Builders of small packing lines for food, cosmetics and electronics need a ceiling-hung delta picker robot with three arms. It lifts light goods off a belt, turns them and lays them in trays. They choose it from a catalogue, bolt it to their own frame and plug it into the controller cabinet that we already sell (325 V DC link, 24 V). The goods pass open below it, so nothing above them may need greasing, and the line is hosed down every day. After a jam, the operator must get the arms working again by hand, without tools. The hall is at 5 to 35 °C.

We are a machine builder with our own turning, milling and fitting shop. All patterns, dies and moulds together may cost €100,000. We plan 500 robots a year.

| Need | Target or limit |
|---|---|
| Working space | 1200 mm across, at least 300 mm high |
| Lowest tool face | at most 1300 mm below the mounting face |
| Payload | 3 kg |
| Cycle with 3 kg: 25 mm up, 305 across, 25 down, and back | 0.40 s |
| Turn of the tool | ±300°, 900°/s |
| Repeatability | 0.1 mm |
| Mass | at most 120 kg |
| Protection | IP67 |
| Cost to make, without cabinet | €9,000 |
| Frame | plate 400 mm across with a 250 mm opening for cables; eight M12 and two 10 mm dowels on a 295 mm circle; 300 mm free height outside the plate |
| Tool interface | ISO 9409-1-31.5-7-M5 |

## Design

**What the belt asks**

1. *Load case.* The brief allows 0.40 s. I size for 0.32 s, so that a line can catch up after a gap. A smooth stroke of 305 mm in 0.16 s peaks at 4.93 × 0.305 / 0.16² = 59, say 60 m/s². Tool load, platform and half the rods make about 7.3 kg, so the push is 440 N.

**Reaching the rim without hanging too low**

2. *Shoulders 240 mm from the centre.* The arm's hub has a radius of 51 mm, so it passes about 17 mm outside the base's drum, whose radius is 175 mm. At 220 mm it would cut into the drum.

3. *Arms of 392 mm, rods of 888 mm, arm travel −109° to +42°.* At the 600 mm rim the platform's joints then lie 644 to 999 mm below the shoulders, a band of 355 mm. An arm of 300 mm leaves only 187 mm. Rods of 1000 mm put the lowest tool face 1308 mm below the frame. Rods of 800 mm tilt sideways by asin(600/800) = 48.6°, more than the 48° that the joints allow; 888 mm needs 42.5°.

**Turning the tool**

4. *The fourth drive rides on the platform.* The alternative is a motor in the base with a telescopic shaft. That shaft would stretch from about 645 to 1165 mm, and its sliding spline would need grease above the goods. The price is a platform of 3.6 kg, about half the moving mass.

5. *A 30:1 strain wave set with a 6000 rpm motor* could turn at 1200°/s and is rated at 1091°/s. A ratio of 50 would stop at 720°/s. One crossed roller bearing, 35 × 60 × 10, takes thrust and tilt in 10 mm of height.

**Three drives in one base**

6. *Each drive lies along its shoulder axis*, to one side of its arm, so the three form a pinwheel. Turning the motors inward would need bevel gears, with more lash. Gearhead, motor, brake and encoder reach 266 mm into a pod.

7. *Torque.* With level arms the rods lean 39.8°, and 440 N across gives 440 / (1.5 × 0.64) = 458 N in one rod pair. Its line passes 323 mm from the shoulder: 148 N m. With rotor, arm and friction, I estimate 275 N m peak and up to 195 N m rms. The drive gives 350 and 200. The motor's 9.6 N m × 40 is 384 N m before losses, and 4000 rpm / 40 is 600°/s.

8. *The arm bolts to the gearhead's output flange*, which has its own taper bearings. A short steel cup between them is the track for the shoulder's lip seal. Eleven M6 at 14 kN on a 50 mm circle hold 11 × 14,000 × 0.15 × 0.025 = 578 N m by friction. A spline would add play and a costly cut.

9. *The base is one grey iron sand casting*, with walls mostly 8 to 10 mm thick and all three drive seats milled in it. Aluminium with the same walls would weigh 0.38 as much, but it costs more and is less stiff. The mass limit leaves room for iron, so cost decides. The core leaves the three pilot bores open.

**Light arms that come apart unharmed**

10. *Upper arms* are carbon tubes, 60 × 2, bonded into cast A356 hubs and elbow heads. At the hub's collar the bending in the arm's own plane is about 350 × 304 / 392 = 271 N m, or 53 MPa in a section of 5.1 cm³.

11. *Ball joints are open sockets held on by springs.* Common rod ends tilt about 15° and do not let go in a jam. Here a 20 mm steel ball runs dry in an acetal liner. One spring at each end of a rod pair pulls the sockets together with 108 N. It reaches about 192 N while a socket is lifted off.

12. *Rods* are 16 × 2 carbon tubes. They buckle at π² × 100,000 × 2199 / 888² = 2750 N. A 1 mm wall gives 1670 N, and I estimate 2035 N in one rod at the drives' peak.

**Process by number**

13. *Tooling goes where the count pays for it.* Caps, hubs, elbow heads, platform and motor can are gravity die cast in A356. The 6000 sockets a year are forged in 6061; the 6000 liners and 12,000 rollers are moulded in acetal. The cable clamps are milled from PA6 block, which needs no mould. Flat plates are cut by laser. Shafts, studs and motor housings are turned in our own shop.

14. *Bought:* gearheads, strain wave set, frameless motors, brakes, encoders, bearings, seals, carbon tubes and connectors.

**Cables and water**

15. *Motor and data cables enter through the top cover*, inside the mounting ring. The cover is 240 mm across, so it lifts out through the frame's opening. The wrist cable, 10 mm thick, runs outside along one arm and one rod on four clamps. It unplugs at both ends, so changing it leaves the gears closed. O-rings seal the covers; FKM lip seals close the shoulders and the wrist.

**Assembly**

- Shrink in the stators, then fit rotors, end shields, brakes and encoders.
- Slide each gearhead through its cap opening and screw it down from inside; bolt on the motor. Tighten the clamp hub through the pod's roof and plug that hole.
- Press in the shoulder seals and fit the output shafts from outside.
- Fit the underside plates, board, harness, top cover and caps; hang the base.
- Bond the arms and rods in jigs. Bolt on the arms, close their hubs and leak test the base.
- Build the platform from bearing to can, seat the sockets on their balls and hook in the springs.
- Clamp the outside cable, set the axes to zero on their pins and notches, and run in.

**Check against the brief**

- Working space: met, 1200 × 355 mm.
- Lowest tool face: met, 999 + 49 + 112 = 1160 mm.
- Payload and cycle: to be tested. At the lower rim I estimate that the drives still give 53 m/s²; a 0.40 s cycle needs about 38.
- Tool turn: met, ±355° and 1091°/s.
- Repeatability: to be tested. The gearhead's lash of 1 arcmin is 0.11 mm at the elbow. At rest, weight holds the gears on one flank in the middle, but at the lower rim it loads the far arm the other way. Where it changes over, nothing holds them: the tool's error there must be worked out, and gearheads with less lash chosen if it passes 0.1 mm.
- Mass: met, 105 kg.
- IP67: to be tested.
- No greasing above the goods: to be tested. The ball joints run dry and the gearheads are greased for life, but the wrist bearing has a grease plug, and how long its first filling and the strain wave set's grease last is still to be worked out.
- Recovery by hand: to be tested, because of the 192 N pull.
- Hall temperature: to be tested. There is no fan. I estimate the hardest-worked motor 75 K over the room in the 0.32 s cycle, so 110 °C in a 35 °C hall; its encoder is rated to 115 °C. The stator's shrink fit holds only up to about 106 °C in the housing; beyond that its set screw alone keeps it from turning. So before release the fit needs more than its present 0.1 mm of interference, and the housing's stress must be worked out for it.
- Frame: bolts and dowels met, eight M12 and two of 10 mm on a 295 mm circle. Raised elbows stand about 180 mm above the mounting face; the cable loop's height is to be tested.
- Tool interface: met, seven M5 and a 5 mm pin hole on a 31.5 mm circle.
- Cabinet: voltages met, 325 V and 24 V. Whether it can feed three shoulder motors at 14 A peak each must be checked.
- Cost and tooling: not costed, so neither €9,000 nor €100,000 is shown yet; parts and tools must be priced. The iron base, bought gearheads and milled clamps serve them.

Not acceptable: the arms have no hard stops, so the controller alone limits travel, and after a fault an arm could strike someone. Each arm must get hard stops just outside its travel before release. Bare steel would not do: at 600°/s the motor's rotor alone, felt through the gears as 0.375 kg m², brings ½ × 0.375 × 10.5² = 21 J, and the gearhead's peak of 350 N m takes that up only over 3.4°. Still to be worked out are buffers that stop rotor, arm and load from full speed, and their seats on base and hub.

A trade-off that I accept: one arm cannot go to −109° while the others stay level. Still open: near the lower rim, a tool's moment can put a pair's whole load on one liner, an estimated 65 MPa on acetal in the 0.32 s cycle. That is about its yield stress, so the seat must be made larger or its plastic stronger, and then pass a wear test.

Not acceptable either: the same load, about 1700 N, is slightly more than the 1600 N at which a ball stud's seat begins to open at its edge, and a broken stud can throw the platform. Before release the studs' threads and collars must be made larger, and the cast bar ends under them too, so that the seat stays closed at 2035 N and the joints still tilt 48°. The collar's shape is still to be worked out: at 48° the present one, 15 mm across, clears the socket's rim by only 0.3 mm, so a wider one must lie lower, which leaves less height for the spanner. The new studs must then pass a fatigue test. The model below has none of these changes yet: it lacks the hard stops and still has the smaller studs and bar ends, the present liners and the stator's present fit.

design.py (build123d, millimetres) builds the pieces and their assembly, and ends with product, the parts list, where each made piece names the folder of its shop programs. Its other words: bodies: what moves as one, the first standing still; joins: how the copies of a body hold; joints: a tree, each at 0 in the pose drawn; loops: pins that close a linkage; couples: gears, screws, belts and cables; springs: their two ends; cables: drawn only; order: each copy with the way it comes from, and how far; show: about six seconds of the product at work; stands: false if it is held, hung or bolted down; mounted: what a wall, door or bench holds; yearly: how many are made in a year; spec: the ratings, loads, sizes and flows of such a product; drives: what moves each axis; tools: tool points with their payload; unit: two parts of one bought reducer or screw. Part 1 of 4:

FILE: design.py
import functools
import math
from bisect import bisect
from itertools import accumulate
from types import SimpleNamespace as Sizes

from build123d import *


# ---------------------------------------------------------------- linkage
# Each arm has a frame of its own: x outward along the arm, y along its shoulder axis, its drive on the -y side.
ARM_ANGLES = (210, 330, 90)      # A1, A2, A3
SHOULDER_R = 240
ARM_L, ELBOW_DROP = 392, 34      # shoulder axis to the ball line: along the tube, and below it
ROD_L, BALL_Y = 888, 60          # ball to ball; half the spacing of a pair
PLATFORM_R = 64
ROD_LEAN = math.degrees(math.asin((SHOULDER_R + ARM_L - PLATFORM_R) / ROD_L))
FLANGE_Z = -49                   # the tool flange's face, from the platform's balls; it is the lowest point
PLATFORM_Z = -FLANGE_Z
SHOULDER_Z = PLATFORM_Z + ROD_L * math.cos(math.radians(ROD_LEAN)) + ELBOW_DROP  # the base's middle plane
FIT = 0.04                       # comes off each pilot
GRIP, BALL_GRIP = 0.02, 0.008    # interference on the seats of roller bearings, and of ball bearings
LEAD = 0.5                       # lead-in chamfer
EDGE, SINK_BEVEL = 0.3, 3        # cut edges that a hand meets are broken; spot faces in a cast skin run out at 45 degrees
PITCH = {3: 0.5, 4: 0.7, 5: 0.8, 6: 1, 8: 1.25, 10: 1.5, 12: 1.75}
CLEAR = {3: 3.4, 4: 4.5, 5: 5.5, 6: 6.6}
FINE, PLUG_PITCH = 1.5, 1        # pitch of the lock nut, glands and motor plugs; of drain plugs
SUNK_HEAD = 2.24                 # ISO 10642, in diameters
# Depths of thread in blind holes
COVER_THREAD, PLATE_THREAD, CAP_THREAD, GEAR_THREAD, MOTOR_THREAD, HUB_THREAD = 10, 6, 9, 14.5, 13, 12
HUB_COVER_THREAD, SEAT_THREAD, CAN_THREAD, WRIST_THREAD, CLIP_THREAD, SOCKET_THREAD = 8, 16, 10, 9, 10, 6
SHAFT_THREAD, FLEX_THREAD, RETAINER_THREAD, EARTH_THREAD, BEARING_CAP_THREAD = 7.5, 8, 5.5, 6, 6


def circle_of(pcd, count, start=0):
    return [(pcd / 2 * math.cos(math.radians(start + 360 * k / count)), pcd / 2 * math.sin(math.radians(start + 360 * k / count))) for k in range(count)]


# ---------------------------------------------------------------- base housing
DRUM_R, TOP, BOTTOM, WALL, DRAFT = 175, 112, -97, 8, 1.2
TOP_EDGE, BOTTOM_EDGE, POD_BLEND = 12, 62, 15
POD_ANGLE = -57.5                # a pod's nose, from its arm
POD_ROWS = [(40, -156, 272, 98, 5.0), (90, -154, 284, 98, 5.0), (135, -141, 284, 98, 4.9), (180, -121, 273, 96.5, 4.6),
            (225, -98, 254, 93.5, 4.2), (265, -75, 231, 90, 3.7), (305, -50, 204, 85, 3.1)]  # along the nose, from, to, half height, fullness
SEAM_U, SEAM_W = POD_ROWS[-1][0], (POD_ROWS[-1][1] + POD_ROWS[-1][2]) / 2
SEAM_A, SEAM_H, SEAM_FULL = POD_ROWS[-1][2] - SEAM_W, *POD_ROWS[-1][3:]
MOUTH_A, MOUTH_H, RIM_T = 106, 67, 16  # opening under the cap
FACE_Y, FACE_CROWN, FACE_EDGE = -43, 1200, 8
BOSS_Y, BOSS_D = -41, 102        # machined land under the hub
SEAT_S, SEAT_D, SEAT_PAD_D, PILOT_D = 32, 120, 132, 90  # the reducer's seat, measured in from that land
GEAR_SCREWS = circle_of(109, 8, 22.5)  # M5, from the dry side into blind holes
PILOT_RING = Sizes(d=91.5, cord=1.5, chamfer=2.1)  # crushed in the pilot's lead-in
# Mastering: at 0 degrees a gauge slips over the pin beside the hub and into the notch in the hub's skirt
ZERO = Sizes(angle=120, pin_r=57, pin=(4, 16), proud=5, depth=12, notch=4, notch_r=51.5)
DISH_D, DISH_FLOOR_D, DISH_Z, FLOOR_Z = 196, 164, -88, -77
PLATE_X, PLATE_D, PLATE_T, PLATE_Z, PORT_D = 43, 66, 3.04, -87, 36
PLATE_SCREWS = circle_of(57, 6, 30)
PLATE_RING = Sizes(d=44, cord=2, width=2.7, depth=1.5)  # O-ring grooves: mean diameter
DRAIN_AT, DRAIN_D, DRAIN_SINK_D, DRAIN_Z, PLUG_L = (246, -64), 10, 12, -93.5, 8
ACCESS = Sizes(d=12, sink_d=15, z=90.5, depth=12)  # a plugged hole in each pod's roof, over the gearhead's clamp screw
ROOF_Z, LEDGE_Z, RECESS_Z = 80, 90, 102  # steps of the top opening
HATCH_D, LEDGE_D, RECESS_D = 150, 190, 242
GUTTER_W, GUTTER_ANGLE = 6.35, 135  # drains the cover's recess
CEILING_BOLTS, CEILING_BOLT_D, CEILING_THREAD = circle_of(295, 8, 22.5), 12, 20
CEILING_DOWELS, CEILING_DOWEL = circle_of(295, 2), (10, 14)
COVER_D, COVER_T, COVER_SCREWS = 240, 9.53, circle_of(224, 8)
COVER_RING = Sizes(d=203, cord=3, width=4, depth=2.3)
THIN_CORD = dict(cord=1.5, width=2.1, depth=1.15)
# MIL-DTL-5015 box receptacles, shells 28 and 20; their screws end in blind holes
MOTOR_SOCKET = Sizes(at=(0, 50), d=44.5, rear_d=41.3, flange=50.8, holes=circle_of(39.7 * math.sqrt(2), 4, 45), poles=14, ring=Sizes(d=46.5, **THIN_CORD))
DATA_SOCKET = Sizes(at=(0, -52), d=31.8, rear_d=28.6, flange=38.1, holes=circle_of(29.4 * math.sqrt(2), 4, 45), poles=17, ring=Sizes(d=33.5, **THIN_CORD))
SOCKET_FLANGE_T, SOCKET_ABOVE, SOCKET_BELOW, SOCKET_PLAY = 3.2, 21, 17, 0.5
GLAND_THREAD, BUTTON_D = 7, 22
GLAND_CORD, BUTTON_RING = dict(cord=1, width=1.35, depth=0.75), Sizes(d=27.5, **THIN_CORD)
# M16 and M20; behind its seal a gland's throat is wider than the cable
GLAND = Sizes(d=16, collar=21, flats=19, throat=11.5, ring=Sizes(d=17.5, **GLAND_CORD))
WRIST_GLAND = Sizes(d=20, collar=24, flats=22, throat=15, ring=Sizes(d=21.5, **GLAND_CORD))

# ---------------------------------------------------------------- cap
CAP_L, CAP_WALL = 110, 5
CAP_SLOPES, CAP_BULGES = (0.69, 0.13), (0.05, 0.26)  # in plan and from the side: slope at the seam, fullness of the tip
CAP_ROOM_SLOPES, CAP_ROOM_BULGES = (0.42, 0.05), (-0.02, 0.42)
CAP_SCREWS = [(119, 0), (77, 69), (0, 80), (-77, 69), (-119, 0), (-77, -69), (0, -80), (77, -69)]
CAP_SEAT, FLUTE_R = 5, 4.5
CAP_RING = Sizes(length=222, height=144, cord=2.5, width=3.3, depth=1.9)

# ---------------------------------------------------------------- board and bracket
BRACKET_T, BRACKET_BEND, BRACKET_W, BRACKET_CORNER = 1.9, 2.5, 76, 3
BRACKET_LEG, BRACKET_END, BRACKET_Z = 62, 86, 46
BRACKET_SCREWS = [(x, y) for x in (-80, 80) for y in (-22, 22)]
EARTH_AT = (0, 85)
BOARD_L, BOARD_W, BOARD_T, BOARD_CORNER, STANDOFF_L, STANDOFF_D = 108, 74, 1.6, 3, 8, 4.2
BOARD_HOLES = [(x, y) for x in (-48, 48) for y in (-31, 31)]
BOARD_Z = BRACKET_Z + STANDOFF_L
BOARD_PLUGS = {"A1": (31, -1), "A2": (28, 1), "A3": (-28, 1), "A4": (-31, -1), "data": (0, -1), "button": (0, 1)}  # x, and which long edge
LEAD_IN_PLUG = 1.5               # how far the leads reach into those sockets
# In-line pairs, which pass the glands' holes: Micro-Fit 3.0 of 4 and of 8 poles, and JST SM of 2, which mates with neither
POWER_PLUG, SIGNAL_PLUG, SENSOR_PLUG = (8.3, 6.9), (8.3, 12.9), (5.8, 5.6)  # depth, width
INLINE = Sizes(above=10, below=15, play=0.2)  # how far they stand above and below a panel
INLINE_AT = (30, 58)             # where those of the outside cable lie, on either side of the gland's port

# ---------------------------------------------------------------- shoulder drive
# Its pieces lie along z, which runs from the land under the hub into the pod.
SEAL = Sizes(d=75, od=PILOT_D, width=8, at=0.5)
# A planetary gearhead of size 090 with an output flange to ISO 9409-1-50: the arm is bolted straight to it.
GEAR = Sizes(face=2, flange_d=63, recess=(31.5, 6), nose_at=9, nose_d=88, pilot_l=10, rim_d=118, rim_t=7, body_d=95, adapter=90, ear=24, adapter_l=25, wall_t=4, length=117, room_d=80)
GEAR_END = GEAR.face + GEAR.length
# Its input is a slit clamp hub: the M5 at 10 kN holds over 17 N m on the shaft of 14, without play, against 9.6 at the peak. The key only keeps brake and mastering safe.
CLAMP_HUB = Sizes(d=38, neck_d=28, start=-19, end=-7, slit=1, screw=(5, 16), screw_x=-11.5, seat_y=5, head_d=9, access_d=10)  # z from the motor's flange
CLAMP_SCREW_Z = (CLAMP_HUB.start + CLAMP_HUB.end) / 2
ACCESS_AT = (SHOULDER_R + CLAMP_HUB.screw_x, BOSS_Y - GEAR_END - CLAMP_SCREW_Z)
TAPER = Sizes(d=50, od=72, width=15, cup=12, front=19, back=60)  # its output bearings, 32910, back to back
SHAFT_NOSE, SHAFT_BORE = -5, 36
SHAFT_RING = Sizes(d=66.5, **THIN_CORD)
# Eleven M6 of class 12.9 at 14 kN clamp hub, shaft and flange: 575 N m by friction. The pilots centre the arm, and the one dowel only clocks it:
# an h8 pin, it slides to the floor of the hole in the gearhead's flange, passes the shaft freely and is shut in by a radial slot of the hub.
HUB_HOLES = circle_of(50, 12)
HUB_DOWEL_AT, HUB_BOLTS, HUB_DOWEL, HUB_BOLT_L = HUB_HOLES[0], HUB_HOLES[1:], (6, 20), 35
HUB_DOWEL_IN, HUB_SLOT, HUB_SLOT_DEPTH = 7, (HUB_DOWEL[0] + FIT / 2, 8), 6.5  # its depth in the flange; the slot's width and length, and its depth
SHOULDER_RATIO, WRIST_RATIO = 40, 30

# Motors: z runs from the face of the flange to the encoder. The stators are shrunk in, tight up to a rise of 85 K, and keyed by a set screw
SHOULDER_MOTOR = Sizes(flange_d=137, square=117, flange_t=8, bolt=5, bolt_l=20, bolts=circle_of(126, 4, 45), spigot_d=80, spigot_l=3, skirt=0, d=116,
                       front=(17, 35, 10), rear=(15, 32, 9), stator_d=100, shrink=0.1, air_d=50, stack=58, winding=10, seat_d=22, journal_out=2.8,
                       stub_d=14, stub_from=-24, key=(5, 14), key_at=-15, shield_t=12, screw=4, screw_l=20, thread=10, screws=circle_of(108, 4, 45), lead_d=16, lead_side=-1,
                       brake_d=78, brake_l=24, brake_shaft=12, brake_screws=circle_of(66, 3, 60), brake_screw_l=25, earth=[], flat_at=56.5)
WRIST_MOTOR = Sizes(flange_d=84, flange_t=5, bolt=4, bolt_l=35, bolts=circle_of(77, 6, 30), spigot_d=70, spigot_l=0, skirt=13, d=63,
                    front=(12, 28, 8), rear=(8, 22, 7), stator_d=50, shrink=0.06, air_d=28, stack=30, winding=8, seat_d=13, journal_out=-0.5,
                    stub_d=9, stub_from=-19.7, key=(3, 10), key_at=-8, shield_t=9, screw=3, screw_l=16, thread=9, screws=circle_of(56.5, 4, 45), lead_d=8, lead_side=1,
                    brake_d=48, brake_l=20, brake_shaft=7, brake_screws=circle_of(39, 3, 60), brake_screw_l=20, earth=circle_of(76, 1, 120), flat_at=37)
FLOAT, SLIDE = 1, 0.02           # the rear bearing floats on a wave spring: the spring's room, and the play in the seat
LIP, LIP_T, SHIELD_SPIGOT, STATOR_STEP = 2.5, 2, 3, 1  # the rim behind a bearing; the end shield's pilot; the shoulder under the stack
# The front bearing locates the rotor both ways. Its outer ring stands proud of the housing, and a cap clamps it on the rim with 3 kN at any temperature;
# its inner ring lies between the shaft's shoulder and a circlip (shoulders) or the wave generator's screwed hub (wrist).
BEARING_CAP = Sizes(t=3.04, proud=0.2, over=2, screws_out=4.5, rim=11, screw=(3, 8))  # over, screws_out, rim: from the bearing's outside
CIRCLIP = Sizes(groove_d=16.2, groove_w=1.1, t=1, od=20.8, gap=2, lug_r=10.4, lug_d=3.8, eye_d=1.7)  # DIN 471, 17 x 1
AIR = 3                          # from the end windings to any metal, for 4 kV impulse
STATOR_SCREW, STATOR_SLOT = (4, 8), 1.5
MOTOR_PLUG = Sizes(shank=6, d=22, rise=22, reach=70)  # angled M17 receptacle with its plug
for m in (SHOULDER_MOTOR, WRIST_MOTOR):
    m.front_at = -m.spigot_l - BEARING_CAP.proud
    m.journal_at = m.front_at - m.journal_out
    m.wall_at = m.front[2] + LIP_T - m.spigot_l
    m.cap_screws = circle_of(m.front[1] + 2 * BEARING_CAP.screws_out, 3)
    m.stack_at = m.wall_at + AIR + m.winding
    m.length = m.stack_at + m.stack + m.winding + AIR + SHIELD_SPIGOT
    m.winding_r = m.stator_d / 2 - STATOR_STEP - AIR
    m.rear_at = m.length + m.shield_t - 2 - FLOAT - m.rear[2]
    m.brake_at = m.length + m.shield_t
    m.brake_pilot = m.rear[1] - 2 * LIP
    m.encoder_at = m.brake_at + m.brake_l
    m.lead_at = m.stack_at + m.stack + m.winding / 2
    m.flat_for_plug = m.lead_at - MOTOR_PLUG.d / 2 - 1
    m.key_floor = m.stub_d / 2 - 0.6 * m.key[0]
    m.flat = m.brake_shaft / 2 - 0.08 * m.brake_shaft
    m.flat_from = m.brake_at + 2
# The encoder is centred in the brake, and that in the end shield; its disc is screwed to the shaft's end and has 0.5 of room all round.
ENCODER = Sizes(shaft=6, shaft_l=9, hub_l=11, d=34, flange_d=47, flange_t=3, length=15, pilot=(22, 2), disc=(24, 2, 4), gap=0.5, socket=(8, 11, 7), screws=circle_of(41, 2, 90))
BRAKE_SOCKET, BRAKE_PILOT_L = (8, 8, 7), 1.5

# ---------------------------------------------------------------- upper arm
HUB_FOOT, HUB_END, HUB_FOOT_D, HUB_END_D, HUB_SKIRT, HUB_BEAD = BOSS_Y + 1, 36, 102, 88, 4, 2
HUB_SEAT, HUB_FLOOR, HUB_ROOM_D, HUB_WASHER = BOSS_Y - SHAFT_NOSE, -21, 62, Sizes(d=39, od=61, t=3.04)
HUB_RING, HUB_SPIGOT_L = Sizes(d=61, **THIN_CORD), 6  # on the cover's spigot
HUB_COVER_T, HUB_COVER_EDGE, HUB_BLEND, HUB_SCREWS = 3, 1, 4, circle_of(69, 6, 30)
COLLAR_D, COLLAR_END, HUB_SOCKET = 67, 88, 54
TUBE_D, TUBE_WALL, BOND, BOND_LEAD = 60, 2, 0.1, 0.8  # wall, bond line and lead-in
CORE_D, CORE_FROM = 52, 37  # lightening pocket behind the tube
HEAD_D, HEAD_MOUTH, HEAD_SOCKET, HEAD_FACE, HEAD_FLOOR, DIE_DRAFT = 68, -32, -10, 8, 3, 2
BAR_D, BAR_END_D, BAR_END, BAR_BLEND, HEAD_BLEND, WEB_FLARE = 18, 15.5, 42, 4, 4, 4
BALL_D, NECK_D, NECK_COVE, STUD_COLLAR_D, STUD_THREAD = 20, 10, 2, 15, (8, 14)
STUD_FLATS, STUD_WASHER_T = 13, 0.75  # a hexagon 5.5 high on a round face, as on an M8 bolt: an open spanner takes it to 19 N m with 370 MPa on the corners
STUD_RELIEF, RELIEF_R = (6.4, 2.5), 0.5
STUD_SEAT, COVE_R = BAR_END - BALL_Y, NECK_D / 2 + NECK_COVE  # from the ball's centre
COVE_Z = -math.sqrt((BALL_D / 2 + NECK_COVE) ** 2 - COVE_R ** 2)

# ---------------------------------------------------------------- rods and springs
ROD_D, ROD_WALL = 16, 2          # the wall keeps a rod from buckling at the workspace's lower rim
RING_D, RING_IN, RING_OUT, RING_HOLE, RING_BLEND = 30, -2, 10, 17, 3.5
LINER_D, LINER_END, LINER_NOSE, LINER_EYE, LINER_BEVEL, PRESS = 24, 7, 8.5, 12, 1.5, 0.08
# The seat is the ball's own sphere, and runs on straight past the equator, so rod force and spring together always point into it, at any tilt
SEAT_PLAY, MOUTH_LEAD = 0.06, 0.4  # on the diameter, as pressed in
FREE_SEAT_D = BALL_D + SEAT_PLAY + PRESS  # as moulded: the ring closes the seat by the whole of the press
BARB, BARB_GROOVE = Sizes(d=24.7, at=1.2, length=1.2), Sizes(d=24.9, at=1, width=1.6)  # keep the liner in its ring, with 0.2 of room behind the barb
GATE_FLAT = 11.6  # from the liner's axis: the gate's vestige stays lower than the barb, and clear of the groove; the flat is set square to the rod
SHANK = [(8.2, 9), (8, 17), (9.6, 29), (10.3, 40), (10.1, 54), (9.3, 64)]  # radius, distance from the ball
SHANK_END, ROD_SOCKET = SHANK[-1][1], 43
PIN_D, PIN_L, PIN_AT = 5, 35, 35
PIN_HOLE_D = PIN_D - 0.02        # reamed under size: the press alone keeps the pin in
ROLLER_D, ROLLER_L, ROLLER_X = 10, 8, 14.6
WIRE_D, HOOK_R, HOOK_WRAP, TAIL_R, TAIL_BEND, TAIL_L, YOKE_SPREAD, YOKE_R = 2.5, 5, 200, 4, 70, 5, 28, 4
# Wound with initial tension and small hooks: it pulls with 108 N, and with 192 N (570 MPa in the coils, 810 in the hooks) while a socket is lifted off.
SPRING = Sizes(d=17, wire=2.5, coils=14, free=55, fitted=63, initial=45, hook_d=10)
YOKE_APEX = BALL_Y - SPRING.fitted / 2 + (SPRING.wire + WIRE_D) / 2  # from the pin
YOKE_REACH = math.sqrt(YOKE_APEX ** 2 - HOOK_R ** 2)

# ---------------------------------------------------------------- platform: z from the plane of its balls
DECK_Z, DECK_R, DECK_CORNER, NOSE_Z, NOSE_R = 27, 51, 6, -42, 32
WAIST_R = DECK_R + DECK_Z * math.tan(math.radians(DIE_DRAFT))
WAIST = [(PLATFORM_R, 10), (PLATFORM_R, 25), (PLATFORM_R - 2, 38), (54, 38), (45, 36.5), (33, 42)]  # half a wing, in the plane of the balls
# The nose's cone flows out into the three wings: at even steps up to the waist, and on above it, its sections are drawn out toward the waist by these shares
NOSE_SLOPE, BELLY_SHARES, BACK_SHARES = 0.22, (0, 0, 0, 0, 0, 0.01, 0.05, 0.15, 0.35, 0.62, 0.84, 0.95, 1), (1, 0.95, 0.82, 0.58, 0.33)
CAN_SCREWS = circle_of(106, 6, 30)
CAN_TOP, CAN_R, CAN_WALL, CAN_FLANGE_T, CAN_BEVEL = 153, 46, 3, 4, (6, 14)
DECK_RING = Sizes(d=96.5, **THIN_CORD)
WELL_D, WELL_Z = 92, 0  # behind the gland it leaves a shaft 9 wide beside the flats of motor and retainer: the harness's plugs pass with the motor in place
WRIST_SEAL = Sizes(d=45, od=58, width=7, at=NOSE_Z + LEAD)
CROSS = Sizes(d=35, od=60, width=10, at=-31, inner_shoulder=42, outer_shoulder=54)  # crossed roller bearing
CROSS_END, CLAMP_AIR = CROSS.at + CROSS.width, 0.3  # the retainer's flange stands clear, so its bolts bear on the outer ring alone
WRIST_NUT = Sizes(d=35, od=52, width=8)  # KM7
FLEX_Z = CROSS_END + WRIST_NUT.width + 0.5  # the tool flange's upper end
# Strain wave component set of size 20; eight M4 clamp its cup to the tool flange, 85 N m by friction
WAVE = Sizes(od=70, width=7.5, pilot=(54, 3), at=FLEX_Z + 21.5, screws=circle_of(62, 12, 15), cup_d=50, cup_l=30, wall=0.6,
             boss=(32, 3), bore=16, cup_screws=circle_of(24, 8), hub=(20, 20), washer=(12, 1))
WRIST_MOTOR_Z = WAVE.at + WRIST_MOTOR.skirt
WAVE.end = WRIST_MOTOR_Z + WRIST_MOTOR.front_at  # the generator's hub bears on the motor's inner ring
TOOL = Sizes(rim_d=40, rim_l=6.5, recess_d=20, recess_l=4, holes=circle_of(31.5, 8)[1:], thread=7, pin_at=(15.75, 0), pin=(5, 6))  # ISO 9409-1-31.5-7-M5
NOSE_NOTCH = Sizes(d=4, r=NOSE_R + 0.7, depth=4)  # mastering: at 0 degrees a gauge fits this notch and the flange's pin hole
PLUG_BRACKET = Sizes(t=1.52, half=[(-4.5, 25), (14, 25), (25, 14), (37, 14)], corner=3, plugs=[(30.5, 6.5), (30.5, -6.5)])  # phases, winding sensor
GLAND_ANGLE, GLAND_Z, GLAND_R, GLAND_LAND_W = 60, 14, WELL_D / 2 + GLAND_THREAD, 30
GLAND_PAD = [(DECK_R - 2, 22), (GLAND_R + 2, 10)]  # half the pad behind the gland, as cast, seen from above
WRIST_TURN = GLAND_ANGLE - 180  # the motor's flat faces the gland
WRIST_BOLTS = [tuple(Vector(x, y).rotate(Axis.Z, WRIST_TURN))[:2] for x, y in WRIST_MOTOR.bolts]
GREASE_ANGLE, GREASE_Z, GREASE_R, GREASE_LAND_D = 180, CROSS.at + CROSS.width / 2, 36, 10
GREASE_PAD = Sizes(width=14, rise=16, proud=1.5)
GREASE_SEAL = Sizes(d=5.7, od=9, width=1)
LUG_T, LUG_L, WASHER_T, LUG_TURN = 0.8, 12, 0.5, -48  # earth lugs; the turn of the one on the wrist motor

# ---------------------------------------------------------------- cable clamps: z along the tube, y toward the cable
CABLE_D, CABLE_SEAT_D, CLAMP_T, CLAMP_GAP = 10, 9.6, 11, 0.25  # the seats squeeze the sheath
CLIP_L, CLIP_H, CLIP_SCREW = 53, 8, 20
BAND_T, LUG_X, LUG_W, LUG_H = 5, 39, 10, 10
BAND_GAP = 0.75                  # half the slit of an arm's band, which stays open when the PA6 has swollen
ARM_CABLE_Y, ROD_CABLE_Y, ROD_STRAP_H = 45, 18, 11.5
ARM_CLAMPS, ROD_CLAMPS = (125, 297), (192, 682)  # from the shoulder axis; from the elbow ball

LOW = (Align.CENTER, Align.CENTER, Align.MIN)
HIGH = (Align.CENTER, Align.CENTER, Align.MAX)


# ================================================================ sketches and tools
def outline(*points, plane=Plane.XZ):
    """A closed outline of (radius, height) corners; a third number is a chamfer on that corner."""
    corners = []
    for k, (x, y, *bevel) in enumerate(points):
        here = Vector(x, y)
        corners += [here + (Vector(*points[n % len(points)][:2]) - here).normalized() * bevel[0] for n in (k - 1, k + 1)] if bevel else [here]
    with BuildSketch(plane) as sketch:
        with BuildLine():
            Polyline(*corners, close=True)
        make_face()
    return sketch.sketch


def tap_drill(d):
    return round(d - PITCH[d] + 0.001, 1)


def drill_depth(d, thread):
    return thread + 2 * PITCH[d]


@functools.cache
def tapped(d, thread):
    """A blind tapped hole, from z = 0 downward, with the drill's run-out and point."""
    r, deep = tap_drill(d) / 2, drill_depth(d, thread)
    with BuildPart() as hole:
        revolve(outline((0, 0), (d / 2, 0), (d / 2, -thread), (r, -thread), (r, -deep), (0, -deep - r * math.tan(math.radians(20)))), Axis.Z)
    return hole.part


def bore(d, depth, lead):
    """A flat-bottomed bore with a lead-in, from z = 0 downward."""
    with BuildPart() as hole:
        revolve(outline((0, 0), (d / 2 + lead, 0), (d / 2, -lead), (d / 2, -depth), (0, -depth)), Axis.Z)
    return hole.part


def ring_groove(ring, z, way=-1):
    """The section of a face groove for an O-ring."""
    inner, outer = (ring.d - ring.width) / 2, (ring.d + ring.width) / 2
    return outline((inner, z), (outer, z), (outer, z + way * ring.depth), (inner, z + way * ring.depth))


def oval(plane, half_width, half_height, full):
    """The section of pods and caps: flatter above and below as full rises from 2, an ellipse. Both halves lean in from the middle plane by the draft."""
    lean, halves = math.tan(math.radians(DRAFT)) * half_height, []
    for side in (1, -1):
        turns = [k * math.pi / 400 for k in range(401)]
        fine = [Vector((half_width - lean * math.sin(t)) * math.copysign(abs(math.cos(t)) ** (2 / full), math.cos(t)), side * half_height * math.sin(t)) for t in turns]
        run = [0, *accumulate((b - a).length for a, b in zip(fine, fine[1:]))]
        spots = [(bisect(run, s := run[-1] * k / 14) - 1, s) for k in range(1, 14)]
        points = [Vector(half_width, 0), *(fine[i] + (fine[i + 1] - fine[i]) * ((s - run[i]) / (run[i + 1] - run[i])) for i, s in spots), Vector(-half_width, 0)]
        ways = [Vector(-lean, way * side * half_height).normalized() * (run[-1] / 14) for way in (1, -1)]
        halves.append(Edge.make_spline(points, ways, parameters=list(range(15)), scale=False))
    return plane * Face(Wire(halves))


def pod_plane(along, across):
    """Square to a pod's nose: x across it, y up, z outward."""
    return Plane(Rot(0, 0, POD_ANGLE) * Pos(along, across) * Plane.YZ.location)


SEAM = pod_plane(SEAM_U, SEAM_W)
LAND = Plane((SHOULDER_R, BOSS_Y, 0), x_dir=(1, 0, 0), z_dir=(0, -1, 0))  # z runs into the pod
THIRDS = [Rot(0, 0, 120 * k) for k in range(3)]
ZERO_PIN_AT, ZERO_NOTCH_AT = circle_of(2 * ZERO.pin_r, 1, ZERO.angle)[0], circle_of(2 * ZERO.notch_r, 1, -ZERO.angle)[0]  # on the land; on the hub, which faces it


def dome(half_width, half_height, length, slopes, bulges):
    """Sections of a cap from its seam to its tip."""
    sections = []
    for step in (1, 0.9, 0.8, 0.7, 0.6, 0.5, 0.4, 0.3, 0.2, 0.1, 0.02):
        t = 1 - step ** 2
        a, h = (half * step * (1 + (0.5 - slope * length / half) * t + bulge * t * t) for half, slope, bulge in zip((half_width, half_height), slopes, bulges))
        sections.append(oval(Plane.XY.offset(t * length), a, h, SEAM_FULL + (2 - SEAM_FULL) * t))
    return sections


def keyway(key):
    """Width and length of a P9 seat for a key."""
    return key[0] - GRIP, key[1]


def key_outline(key, at, x):
    """A round-ended key or keyway, seen from +x."""
    with BuildSketch(Plane((x, 0, at), x_dir=(0, 0, 1), z_dir=(1, 0, 0))) as sketch:
        SlotOverall(key[1], key[0])
    return sketch.sketch


# ================================================================ base
@functools.cache
def pod(wall=0):
    """One drive pod, or the room in it: a nose that tapers to the seam, cut off by the slightly crowned face beside the arm."""
    sections = [oval(pod_plane(u, (w0 + w1) / 2), (w1 - w0) / 2 - 1.15 * wall, h - 1.1 * wall, full) for u, w0, w1, h, full in POD_ROWS]
    with BuildPart() as part:
        loft(sections)
        with Locations((SHOULDER_R, FACE_Y - 1.2 * wall - FACE_CROWN, 0)):
            Cylinder(FACE_CROWN, 4 * SHOULDER_R, rotation=(0, 90, 0), mode=Mode.INTERSECT)
        face = part.faces().filter_by(GeomType.CYLINDER)[0]
        fillet([e for e in face.edges() if e.bounding_box().max.X > SHOULDER_R], FACE_EDGE - wall / 2)
        if wall:
            split(bisect_by=SEAM.offset(-RIM_T), keep=Keep.BOTTOM)
            extrude(oval(SEAM.offset(-RIM_T), MOUTH_A, MOUTH_H, SEAM_FULL), RIM_T + 6, dir=SEAM.z_dir)
    return part.part


def drum(radius, top, bottom, top_edge, bottom_edge):
    lean = math.tan(math.radians(DRAFT))
    with BuildSketch(Plane.XZ) as sketch:
        Polygon((0, bottom), (radius + lean * bottom, bottom), (radius, 0), (radius - lean * top, top), (0, top), align=None)
        fillet(sketch.vertices().group_by(Axis.Y)[-1].sort_by(Axis.X)[-1], top_edge)
        fillet(sketch.vertices().group_by(Axis.Y)[0].sort_by(Axis.X)[-1], bottom_edge)
    return sketch.sketch


def dish(rim_d, floor_d, rim_z, floor_z):
    """The shallow dish in the underside, with the edge of its floor blended."""
    with BuildSketch(Plane.XZ) as sketch:
        Polygon((0, rim_z - 5), (rim_d / 2 + 5 * (rim_d - floor_d) / 2 / (floor_z - rim_z), rim_z - 5), (floor_d / 2, floor_z), (0, floor_z), align=None)
        fillet(sketch.vertices().group_by(Axis.Y)[-1].sort_by(Axis.X)[-1], 15)
    return sketch.sketch


def valleys(body, *kinds):
    """The creases along which faces of these kinds meet others."""
    sides = {}
    for face in body.faces():
        for edge in face.edges():
            sides.setdefault(edge, []).append(face)
    return [edge for edge, (a, *b) in sides.items() if b and (a.geom_type in kinds) != (b[0].geom_type in kinds) and a.normal_at(edge @ 0.5).get_angle(b[0].normal_at(edge @ 0.5)) > 8]


@functools.cache
def housing_skin():
    with BuildPart() as skin:
        revolve(drum(DRUM_R, TOP, BOTTOM - 2, TOP_EDGE, BOTTOM_EDGE), Axis.Z)
        add([third * pod() for third in THIRDS])
        fillet(valleys(skin.part, GeomType.CONE, GeomType.TORUS), POD_BLEND)
        split(bisect_by=Plane.XY.offset(BOTTOM), keep=Keep.TOP)
        revolve(dish(DISH_D, DISH_FLOOR_D, BOTTOM, DISH_Z), Axis.Z, mode=Mode.SUBTRACT)
        with Locations(*(third * LAND.location for third in THIRDS)):
            Cylinder(BOSS_D / 2, WALL, align=LOW)
    return skin.part


@functools.cache
def housing_room(seat=SEAT_S):
    """The cored room of the base, with a pad for each drive and a mouth under each cap"""
    with BuildPart() as room:
        revolve(drum(DRUM_R - WALL, ROOF_Z, BOTTOM + WALL - 2, TOP_EDGE, BOTTOM_EDGE - WALL), Axis.Z)
        add([third * pod(WALL) for third in THIRDS])
        split(bisect_by=Plane.XY.offset(BOTTOM + WALL + 1), keep=Keep.TOP)
        revolve(dish(DISH_D + WALL, DISH_FLOOR_D + WALL, BOTTOM + WALL + 1, FLOOR_Z), Axis.Z, mode=Mode.SUBTRACT)
        with Locations((0, 0, ROOF_Z)):
            Cylinder(DRUM_R - WALL - TOP_EDGE + 4, TOP, align=LOW, mode=Mode.SUBTRACT)
        with Locations(*(third * LAND.location for third in THIRDS)):
            Cylinder(SEAT_PAD_D / 2, seat, align=LOW, mode=Mode.SUBTRACT)
    return room.part


def housing_cuts():
    """All that is machined out of the casting, mostly"""
    with BuildPart() as cuts:
        # top: cover recess, bracket ledge, and the ceiling face
        revolve(outline((0, ROOF_Z - 1), (HATCH_D / 2, ROOF_Z - 1), (HATCH_D / 2, LEDGE_Z), (LEDGE_D / 2, LEDGE_Z), (LEDGE_D / 2, RECESS_Z),
                        (RECESS_D / 2, RECESS_Z), (RECESS_D / 2, TOP - EDGE), (RECESS_D / 2 + EDGE, TOP), (0, TOP)), Axis.Z)
        revolve(ring_groove(COVER_RING, RECESS_Z), Axis.Z)
        flank, across = [(GUTTER_W / 2, RECESS_Z), (GUTTER_W / 2, TOP - EDGE), (GUTTER_W / 2 + 2 * EDGE, TOP + EDGE)], Plane.YZ.rotated((0, 0, GUTTER_ANGLE)).offset(RECESS_D / 2 - 1)
        extrude(outline(*flank, *((-y, z) for y, z in flank[::-1]), plane=across), DRUM_R + POD_BLEND - RECESS_D / 2, dir=across.z_dir)
        for holes, z, d, thread in ((CEILING_BOLTS, TOP, CEILING_BOLT_D, CEILING_THREAD), (COVER_SCREWS, RECESS_Z, 5, COVER_THREAD)):
            with Locations(*((x, y, z) for x, y in holes)):
                add(tapped(d, thread))
        with Locations(*((x, y, TOP) for x, y in CEILING_DOWELS)):
            Cylinder(CEILING_DOWEL[0] / 2, CEILING_DOWEL[1], align=HIGH)
        for holes, d in ((CEILING_BOLTS, CEILING_BOLT_D), (CEILING_DOWELS, CEILING_DOWEL[0])):
            with Locations(*((x, y, TOP) for x, y in holes)):
                Cone(d / 2 - EDGE, d / 2 + EDGE, 2 * EDGE, align=HIGH)
        with Locations(*((x, y, LEDGE_Z) for x, y in (*BRACKET_SCREWS, EARTH_AT))):
            Cylinder(2, LEDGE_Z - ROOF_Z, align=HIGH)
        with Locations(*(third * Pos(*ACCESS_AT, ACCESS.z) for third in THIRDS)):
            Cone(ACCESS.sink_d / 2, ACCESS.sink_d / 2 + SINK_BEVEL, SINK_BEVEL, align=LOW)
            Cylinder(ACCESS.d / 2, ACCESS.depth, align=HIGH)
        # underside: two ports with their seats, and a drain under each pod
        for x in (PLATE_X, -PLATE_X):
            with Locations((x, 0, PLATE_Z)):
                Cylinder(PLATE_D / 2 + 1, 4, align=HIGH)
                Cylinder(PORT_D / 2, FLOOR_Z - PLATE_Z, align=LOW)
            revolve(Pos(x, 0) * ring_groove(PLATE_RING, PLATE_Z, 1), Axis((x, 0, 0), (0, 0, 1)))
            with Locations(*(Pos(x + dx, dy, PLATE_Z) * Rot(180, 0, 0) for dx, dy in PLATE_SCREWS)):
                add(tapped(3, PLATE_THREAD))
        with Locations(*(third * Pos(*DRAIN_AT, DRAIN_Z) for third in THIRDS)):
            Cone(DRAIN_SINK_D / 2 + SINK_BEVEL, DRAIN_SINK_D / 2, SINK_BEVEL, align=HIGH)
            Cylinder(DRAIN_D / 2, 14, align=LOW)
        # each pod: pilot bore, back-faced seat and tapped holes for the reducer, the zero pin's hole; tapped holes for the cap
        with Locations(*(third * LAND.location for third in THIRDS)):
            Cylinder(PILOT_D / 2, SEAT_S, align=LOW)
            Cone(PILOT_D / 2 + 1, PILOT_D / 2, 1, align=LOW)
            with Locations((0, 0, SEAT_S)):
                Cylinder(SEAT_D / 2, 3, align=LOW)
                Cone(PILOT_D / 2, PILOT_D / 2 + PILOT_RING.chamfer, PILOT_RING.chamfer, align=HIGH)
                with Locations(*GEAR_SCREWS):
                    add(tapped(5, GEAR_THREAD))
            with Locations(ZERO_PIN_AT):
                Cylinder(ZERO.pin[0] / 2, ZERO.depth, align=LOW)
        with Locations(*(third * SEAM.location * Pos(x, y) for third in THIRDS for x, y in CAP_SCREWS)):
            add(tapped(4, CAP_THREAD))
    return cuts.part


def make_housing():
    with BuildPart() as housing:
        add(housing_skin())
        add(housing_room(SEAT_S + 2), mode=Mode.SUBTRACT)
        add(housing_cuts(), mode=Mode.SUBTRACT)
    return housing.part


def cap_ring_path():
    with BuildSketch() as path:
        SlotOverall(CAP_RING.length, CAP_RING.height)
    return path.sketch.wire()


@functools.cache
def cap_skin():
    """The dome, with a flute down to each screw."""
    with BuildPart() as skin:
        loft(dome(SEAM_A, SEAM_H, CAP_L, CAP_SLOPES, CAP_BULGES))
        for x, y in CAP_SCREWS:
            with BuildSketch(Plane.XY.offset(CAP_SEAT)):
                with Locations(Pos(x, y) * Rot(0, 0, math.degrees(math.atan2(y / SEAM_H ** 2, x / SEAM_A ** 2))) * Pos(FLUTE_R * 2, 0)):
                    SlotCenterToCenter(FLUTE_R * 4, FLUTE_R * 2)
            extrude(amount=CAP_L * 0.7, taper=-DRAFT, mode=Mode.SUBTRACT)
    return skin.part


@functools.cache
def cap_room():
    with BuildPart() as room:
        loft(dome(MOUTH_A, MOUTH_H, CAP_L - CAP_WALL, CAP_ROOM_SLOPES, CAP_ROOM_BULGES))
    return room.part


def make_cap():
    with BuildPart() as cap:
        add(cap_skin())
        add(cap_room(), mode=Mode.SUBTRACT)
        with BuildSketch():
            SlotOverall(CAP_RING.length + CAP_RING.width, CAP_RING.height + CAP_RING.width)
            SlotOverall(CAP_RING.length - CAP_RING.width, CAP_RING.height - CAP_RING.width, mode=Mode.SUBTRACT)
        extrude(amount=CAP_RING.depth, mode=Mode.SUBTRACT)
        with Locations(*CAP_SCREWS):
            Cylinder(CLEAR[4] / 2, CAP_SEAT, align=LOW, mode=Mode.SUBTRACT)
    return cap.part


def make_top_cover():
    with BuildPart() as cover:
        Cylinder(COVER_D / 2, COVER_T, align=LOW)
        chamfer(cover.edges().sort_by(Axis.Z)[-1], EDGE)
        with Locations(*((x, y, COVER_T) for x, y in COVER_SCREWS)):
            CounterSinkHole(CLEAR[5] / 2, SUNK_HEAD * 5 / 2, counter_sink_angle=90)
        for socket in (MOTOR_SOCKET, DATA_SOCKET):
            revolve(Pos(socket.at) * ring_groove(socket.ring, COVER_T), Axis((*socket.at, 0), (0, 0, 1)), mode=Mode.SUBTRACT)
            with Locations((*socket.at, COVER_T)):
                Hole((socket.rear_d + SOCKET_PLAY) / 2)
                with Locations(*socket.holes):
                    add(tapped(3, SOCKET_THREAD), mode=Mode.SUBTRACT)
    return cover.part


def make_underside_plate(hole_d):
    with BuildPart() as plate:
        with BuildSketch():
            Circle(PLATE_D / 2)
            Circle(hole_d / 2 + 0.15, mode=Mode.SUBTRACT)
            with Locations(*PLATE_SCREWS):
                Circle(CLEAR[3] / 2, mode=Mode.SUBTRACT)
        extrude(amount=PLATE_T)
    return plate.part


def make_gland_plate():
    return make_underside_plate(GLAND.d)


def make_button_plate():
    return make_underside_plate(BUTTON_D)


def make_bracket():
    t, rise = BRACKET_T, LEDGE_Z - BRACKET_Z
    with BuildPart() as bracket:
        with BuildSketch(Plane.XZ) as section:
            Polygon((0, 0), (BRACKET_LEG, 0), (BRACKET_LEG, rise), (BRACKET_END, rise), (BRACKET_END, rise + t), (BRACKET_LEG - t, rise + t), (BRACKET_LEG - t, t), (0, t), align=None)
            for x, y, radius in ((BRACKET_LEG, 0, BRACKET_BEND + t), (BRACKET_LEG - t, t, BRACKET_BEND), (BRACKET_LEG, rise, BRACKET_BEND), (BRACKET_LEG - t, rise + t, BRACKET_BEND + t)):
                fillet(section.vertices().sort_by_distance((x, y, 0))[0], radius)
            mirror(about=Plane.YZ)
        extrude(amount=BRACKET_W / 2, both=True)
        fillet([e for e in bracket.edges().filter_by(Axis.Z) if abs(e.center().X) > BRACKET_END - 1], BRACKET_CORNER)
        with Locations(*BRACKET_SCREWS):
            Hole(CLEAR[4] / 2)
        with Locations(*BOARD_HOLES):
            Hole(STANDOFF_D / 2)
    return bracket.part


def make_board():
    with BuildPart() as board:
        with BuildSketch():
            RectangleRounded(BOARD_L, BOARD_W, BOARD_CORNER)
            with Locations(*BOARD_HOLES):
                Circle(1.6, mode=Mode.SUBTRACT)
        extrude(amount=BOARD_T)
    return board.part


# ================================================================ shoulder drive
def make_output_shaft():
    """A short cup between the reducer's flange and the hub: it centres both, and is the lip seal's track."""
    track, pilot, end = (SEAL.d - FIT) / 2, GEAR.flange_d / 2, SEAL.at + SEAL.width
    with BuildPart() as shaft:
        revolve(outline((SHAFT_BORE / 2, SHAFT_NOSE), (track, SHAFT_NOSE, LEAD), (track, end, 1), (pilot, end, LEAD), (pilot, GEAR.face), (SHAFT_BORE / 2, GEAR.face)), Axis.Z)
        revolve(ring_groove(SHAFT_RING, SHAFT_NOSE, 1), Axis.Z, mode=Mode.SUBTRACT)
        with Locations(*((x, y, SHAFT_NOSE) for x, y in HUB_HOLES)):
            Cylinder(CLEAR[6] / 2, GEAR.face - SHAFT_NOSE, align=LOW, mode=Mode.SUBTRACT)
    return shaft.part


def lead_seat(m, radius):
    """Where the leads pass a motor's wall; z points outward."""
    return Pos(m.lead_side * radius, 0, m.lead_at) * Rot(0, 90 * m.lead_side, 0)


def stator_screw_seat(m, radius):
    return Pos(0, radius, m.stack_at + m.stack / 2) * Rot(-90, 0, 0)


def make_motor_housing(m):
    """The shoulder's has a square flange with a spigot for its gearhead; the wrist's a skirt round the circular spline."""
    seat, stator, flange, floor = (m.front[1] - BALL_GRIP) / 2, (m.stator_d - m.shrink) / 2, m.flange_d / 2, m.front_at + m.front[2]
    if m.skirt:
        front = [(seat, 0, LEAD), (m.spigot_d / 2, 0), (m.spigot_d / 2, -m.skirt, LEAD), (flange, -m.skirt, LEAD)]
    else:
        front = [(seat, -m.spigot_l, LEAD), ((m.spigot_d - FIT) / 2, -m.spigot_l, LEAD), ((m.spigot_d - FIT) / 2, 0), (flange, 0, LEAD)]
    with BuildPart() as housing:
        revolve(outline(*front, (flange, m.flange_t, LEAD), (m.d / 2, m.flange_t), (m.d / 2, m.length, LEAD), (stator, m.length, LEAD), (stator, m.stack_at),
                        (m.winding_r + AIR, m.stack_at), (m.winding_r + AIR, m.wall_at), (seat - LIP, m.wall_at), (seat - LIP, floor), (seat, floor)), Axis.Z)
        if not m.skirt:
            Box(m.square, m.square, 2 * m.length, mode=Mode.INTERSECT)
        with Locations(*(Pos(x, y, -m.spigot_l) * Rot(180, 0, 0) for x, y in m.cap_screws)):
            add(tapped(BEARING_CAP.screw[0], BEARING_CAP_THREAD), mode=Mode.SUBTRACT)
        with Locations(*((x, y, m.flange_t) for x, y in m.bolts)):
            Cylinder(CLEAR[m.bolt] / 2, m.flange_t + m.skirt, align=HIGH, mode=Mode.SUBTRACT)
        with Locations(*((x, y, m.length) for x, y in m.screws)):
            add(tapped(m.screw, m.thread), mode=Mode.SUBTRACT)
        with Locations(lead_seat(m, 0)):  # tapped for the plug, or drilled for the bush
            Cylinder(m.lead_d / 2, m.d, align=LOW, mode=Mode.SUBTRACT)
        with Locations(stator_screw_seat(m, 0)):
            Cylinder(STATOR_SCREW[0] / 2, m.d, align=LOW, mode=Mode.SUBTRACT)
        for x, y in m.earth:
            with Locations((x, y, m.flange_t)):
                add(tapped(4, EARTH_THREAD), mode=Mode.SUBTRACT)
        # a flat: on the wrist's flange for the cable behind the gland, on the shoulder's body for the plug
        with Locations((-m.flat_at, 0, -m.skirt if m.skirt else m.flat_for_plug)):
            Box(m.flange_d, m.flange_d, m.length, align=(Align.MAX, Align.CENTER, Align.MIN), mode=Mode.SUBTRACT)
    return housing.part

def make_bearing_cap(m):
    """It lies on the front bearing's outer ring at z = 0."""
    cap, r = BEARING_CAP, m.front[1] / 2
    with BuildPart() as ring:
        with BuildSketch():
            Circle(r + cap.rim)
            Circle(r - cap.over, mode=Mode.SUBTRACT)
        extrude(amount=cap.t)
        with Locations(*((x, y, cap.t) for x, y in m.cap_screws)):
            CounterSinkHole(CLEAR[cap.screw[0]] / 2, SUNK_HEAD * cap.screw[0] / 2, counter_sink_angle=90)
    return ring.part


def make_end_shield(m):
    spigot, seat, floor, nose = (m.stator_d - m.shrink - FIT) / 2, (m.rear[1] + SLIDE) / 2, m.rear_at + m.rear[2] + FLOAT, m.length - SHIELD_SPIGOT
    with BuildPart() as shield:
        revolve(outline((seat, nose, LEAD), (spigot, nose, LEAD), (spigot, m.length), (m.d / 2, m.length, LEAD), (m.d / 2, m.brake_at, LEAD),
                        (m.brake_pilot / 2, m.brake_at), (m.brake_pilot / 2, floor), (seat, floor)), Axis.Z)
        with Locations(*m.screws):
            Cylinder(CLEAR[m.screw] / 2, m.brake_at, align=LOW, mode=Mode.SUBTRACT)
        with Locations(*m.brake_screws):
            Cylinder(m.screw / 2, m.brake_at, align=LOW, mode=Mode.SUBTRACT)
    return shield.part


def make_rotor_shaft(m):
    steps = [(m.stub_d, m.journal_at), (m.front[0] + BALL_GRIP, m.front_at + m.front[2]), (m.front[0] + 4, m.stack_at - 3), (m.seat_d + 5, m.stack_at), (m.seat_d - FIT, m.stack_at + m.stack + 1),
             (m.rear[0] + 3.5, m.rear_at), (m.rear[0] + BALL_GRIP, m.brake_at), (m.brake_shaft - FIT, m.encoder_at - 3), (ENCODER.shaft - FIT / 2, m.encoder_at + ENCODER.shaft_l)]  # diameter, to
    corners, start = [(0, m.stub_from)], m.stub_from
    for k, (d, end) in enumerate(steps):
        corners += [(d / 2, start, 0.3) if k < 4 else (d / 2, start), (d / 2, end, 0.3) if k >= 3 else (d / 2, end)]
        start = end
    with BuildPart() as shaft:
        revolve(outline(*corners, (0, start)), Axis.Z)
        extrude(key_outline(keyway(m.key), m.key_at, m.key_floor), m.key[0], mode=Mode.SUBTRACT)
        with Locations((m.flat, 0, m.flat_from)):  # flat for the brake disc
            Box(3, m.brake_shaft, m.brake_l, align=(Align.MIN, Align.CENTER, Align.MIN), mode=Mode.SUBTRACT)
        with Locations((0, 0, start)):  # for the encoder's disc
            add(tapped(3, SHAFT_THREAD), mode=Mode.SUBTRACT)
        if m.skirt:
            with Locations(Pos(0, 0, m.stub_from) * Rot(180, 0, 0)):  # for the wave generator
                add(tapped(4, SHAFT_THREAD), mode=Mode.SUBTRACT)
        else:
            floor, near = CIRCLIP.groove_d / 2, m.front_at - CIRCLIP.groove_w
            revolve(outline((floor, near), (m.front[0], near), (m.front[0], m.front_at), (floor, m.front_at)), Axis.Z, mode=Mode.SUBTRACT)
    return shaft.part


# ================================================================ upper arm
ALONG_Y = Plane((0, 0, 0), x_dir=(1, 0, 0), z_dir=(0, 1, 0))
ALONG_X = Plane.YZ


@functools.cache
def hub_skin():
    with BuildPart() as skin:
        revolve(outline((0, HUB_FOOT), (HUB_FOOT_D / 2, HUB_FOOT), (HUB_FOOT_D / 2, HUB_FOOT + HUB_SKIRT), (HUB_FOOT_D / 2 - HUB_BEAD, HUB_FOOT + HUB_SKIRT + HUB_BEAD / 2),
                        (HUB_END_D / 2, HUB_END), (0, HUB_END), plane=Plane.XY.rotated((0, 180, 0))), Axis.Y)
        revolve(outline((0, 0), (COLLAR_END, 0), (COLLAR_END, COLLAR_D / 2, 1.5), (0, COLLAR_D / 2), plane=Plane.XZ), Axis.X)
        fillet(skin.edges().filter_by(GeomType.BSPLINE), HUB_BLEND)
    return skin.part


def hub_core():
    return outline((CORE_FROM, 0), (HUB_SOCKET, 0), (HUB_SOCKET, CORE_D / 2), (CORE_FROM, CORE_D / 2 - 1, 3), plane=Plane.XY)


def make_hub():
    with BuildPart() as hub:
        add(hub_skin())
        revolve(hub_core(), Axis.X, mode=Mode.SUBTRACT)
        with Locations(ALONG_X.offset(COLLAR_END)):
            add(bore(TUBE_D + 2 * BOND, COLLAR_END - HUB_SOCKET, BOND_LEAD), mode=Mode.SUBTRACT)
        with Locations(ALONG_Y.offset(HUB_END)):
            add(bore(HUB_ROOM_D, HUB_END - HUB_FLOOR, LEAD), mode=Mode.SUBTRACT)
            with Locations(*HUB_SCREWS):
                add(tapped(3, HUB_COVER_THREAD), mode=Mode.SUBTRACT)
        with Locations(ALONG_Y.offset(HUB_FOOT)):
            add(bore(SEAL.d, HUB_SEAT - HUB_FOOT, LEAD), rotation=(180, 0, 0), mode=Mode.SUBTRACT)
            with Locations(*HUB_BOLTS):
                Cylinder(CLEAR[6] / 2, HUB_FLOOR - HUB_FOOT, align=LOW, mode=Mode.SUBTRACT)
            with Locations(ZERO_NOTCH_AT):
                Cylinder(ZERO.notch / 2, HUB_SKIRT + HUB_BEAD, align=LOW, mode=Mode.SUBTRACT)
        with BuildSketch(ALONG_Y.offset(HUB_SEAT)):
            with Locations(HUB_DOWEL_AT):
                SlotOverall(HUB_SLOT[1], HUB_SLOT[0])
        extrude(amount=HUB_SLOT_DEPTH, mode=Mode.SUBTRACT)
    return hub.part


def make_hub_washer():
    with BuildPart() as washer:
        with BuildSketch():
            Circle(HUB_WASHER.od / 2)
            Circle(HUB_WASHER.d / 2, mode=Mode.SUBTRACT)
            with Locations(*HUB_BOLTS):
                Circle(CLEAR[6] / 2, mode=Mode.SUBTRACT)
        extrude(amount=HUB_WASHER.t)
    return washer.part


def make_hub_cover():
    spigot, floor = (HUB_ROOM_D - FIT) / 2, HUB_ROOM_D / 2 - HUB_RING.depth
    near, far = ((side * HUB_RING.width - HUB_SPIGOT_L) / 2 for side in (-1, 1))
    with BuildPart() as cover:
        revolve(outline((0, -HUB_SPIGOT_L), (spigot, -HUB_SPIGOT_L, LEAD), (spigot, near), (floor, near), (floor, far), (spigot, far), (spigot, 0),
                        (HUB_END_D / 2, 0), (HUB_END_D / 2, HUB_COVER_T, HUB_COVER_EDGE), (0, HUB_COVER_T)), Axis.Z)
        with Locations(*((x, y, HUB_COVER_T) for x, y in HUB_SCREWS)):
            CounterSinkHole(CLEAR[3] / 2, SUNK_HEAD * 3 / 2, counter_sink_angle=90)
    return cover.part


def crossbar(end=BAR_END):
    """Half the section of the bar that carries two ball studs; it tapers toward them."""
    with BuildSketch() as sketch:
        with BuildLine():
            ThreePointArc((BAR_END_D / 2, -end), (BAR_D / 2, 0), (BAR_END_D / 2, end))
            Polyline((BAR_END_D / 2, end), (0, end), (0, -end), (BAR_END_D / 2, -end))
        make_face()
    return sketch.sketch


def stud_seats(x, z):
    return [Pos(x, side * BAR_END, z) * Rot(-90 * side, 0, 0) for side in (1, -1)]


@functools.cache
def elbow_skin():
    r, flare = HEAD_D / 2, WEB_FLARE
    with BuildPart() as skin:
        with BuildSketch(ALONG_X) as web:
            with BuildLine():
                ThreePointArc((-r, 0), (0, r), (r, 0))
                for side in (-1, 1):
                    Line((side * r, 0), (side * r, -16))
                    TangentArc((side * r, -16), (side * (r + flare), 5 - ELBOW_DROP), tangent=(0, -1))
                    Line((side * (r + flare), 5 - ELBOW_DROP), (side * (r + flare), -ELBOW_DROP))
                Line((-r - flare, -ELBOW_DROP), (r + flare, -ELBOW_DROP))
            make_face()
        extrude(web.sketch, HEAD_FACE - 1, dir=(1, 0, 0), taper=DIE_DRAFT)
        fillet(skin.faces().sort_by(Axis.X)[-1].edges().filter_by(lambda e: e.center().Z > 4 - ELBOW_DROP), 2.5)
        mirror(about=Plane.YZ)
        revolve(Pos(0, 0, -ELBOW_DROP) * crossbar(), Axis((0, 0, -ELBOW_DROP), (0, 1, 0)))
        fillet([e for e in valleys(skin.part, GeomType.REVOLUTION) if e.geom_type != GeomType.CIRCLE], BAR_BLEND)
        with BuildSketch(ALONG_X) as cup:
            Circle(r)
        extrude(cup.sketch, -HEAD_MOUTH, dir=(-1, 0, 0), taper=DIE_DRAFT)
        fillet([e for e in valleys(skin.part, GeomType.CONE) if HEAD_MOUTH < (e @ 0.5).X < 0], HEAD_BLEND)
    return skin.part


def elbow_core():
    return outline((HEAD_SOCKET, 0), (HEAD_FLOOR - 1, 0), (HEAD_FLOOR - 1, CORE_D / 2 - 1, 3), (HEAD_SOCKET, CORE_D / 2), plane=Plane.XY)


def make_elbow():
    with BuildPart() as elbow:
        add(elbow_skin())
        revolve(elbow_core(), Axis.X, mode=Mode.SUBTRACT)
        with Locations(ALONG_X.offset(HEAD_MOUTH)):
            add(bore(TUBE_D + 2 * BOND, HEAD_SOCKET - HEAD_MOUTH, BOND_LEAD), rotation=(180, 0, 0), mode=Mode.SUBTRACT)
        with Locations(*stud_seats(0, -ELBOW_DROP)):
            add(tapped(STUD_THREAD[0], SEAT_THREAD), mode=Mode.SUBTRACT)
    return elbow.part


def make_ball_stud():
    """The ball's centre is the origin; the thread points down."""
    (thread_d, thread_l), (relief_d, relief_l), collar = STUD_THREAD, STUD_RELIEF, STUD_COLLAR_D / 2
    root, shoulder = Vector(COVE_R, COVE_Z).normalized() * BALL_D / 2, COVE_Z - NECK_COVE
    with BuildPart() as stud:
        with BuildSketch(Plane.XZ) as section:
            with BuildLine():
                ThreePointArc((0, BALL_D / 2), (BALL_D / 2, 0), root)
                ThreePointArc(root, (NECK_D / 2, COVE_Z), (COVE_R, shoulder))
                Polyline((COVE_R, shoulder), (collar, shoulder), (collar, STUD_SEAT), (relief_d / 2, STUD_SEAT), (relief_d / 2, STUD_SEAT - relief_l), (thread_d / 2, STUD_SEAT - relief_l),
                         (thread_d / 2, STUD_SEAT - thread_l + 1), (thread_d / 2 - 1, STUD_SEAT - thread_l), (0, STUD_SEAT - thread_l), (0, BALL_D / 2))
            make_face()
            fillet(section.vertices().filter_by(lambda v: abs(v.X - relief_d / 2) < 0.01), RELIEF_R)
        revolve(axis=Axis.Z)
        with BuildSketch(Plane.XY.offset(STUD_SEAT + STUD_WASHER_T)):  # spanner flats
            Circle(STUD_COLLAR_D)
            RegularPolygon(STUD_FLATS / 2, 6, major_radius=False, mode=Mode.SUBTRACT)
        extrude(amount=shoulder - STUD_SEAT - STUD_WASHER_T, mode=Mode.SUBTRACT)
    return stud.part
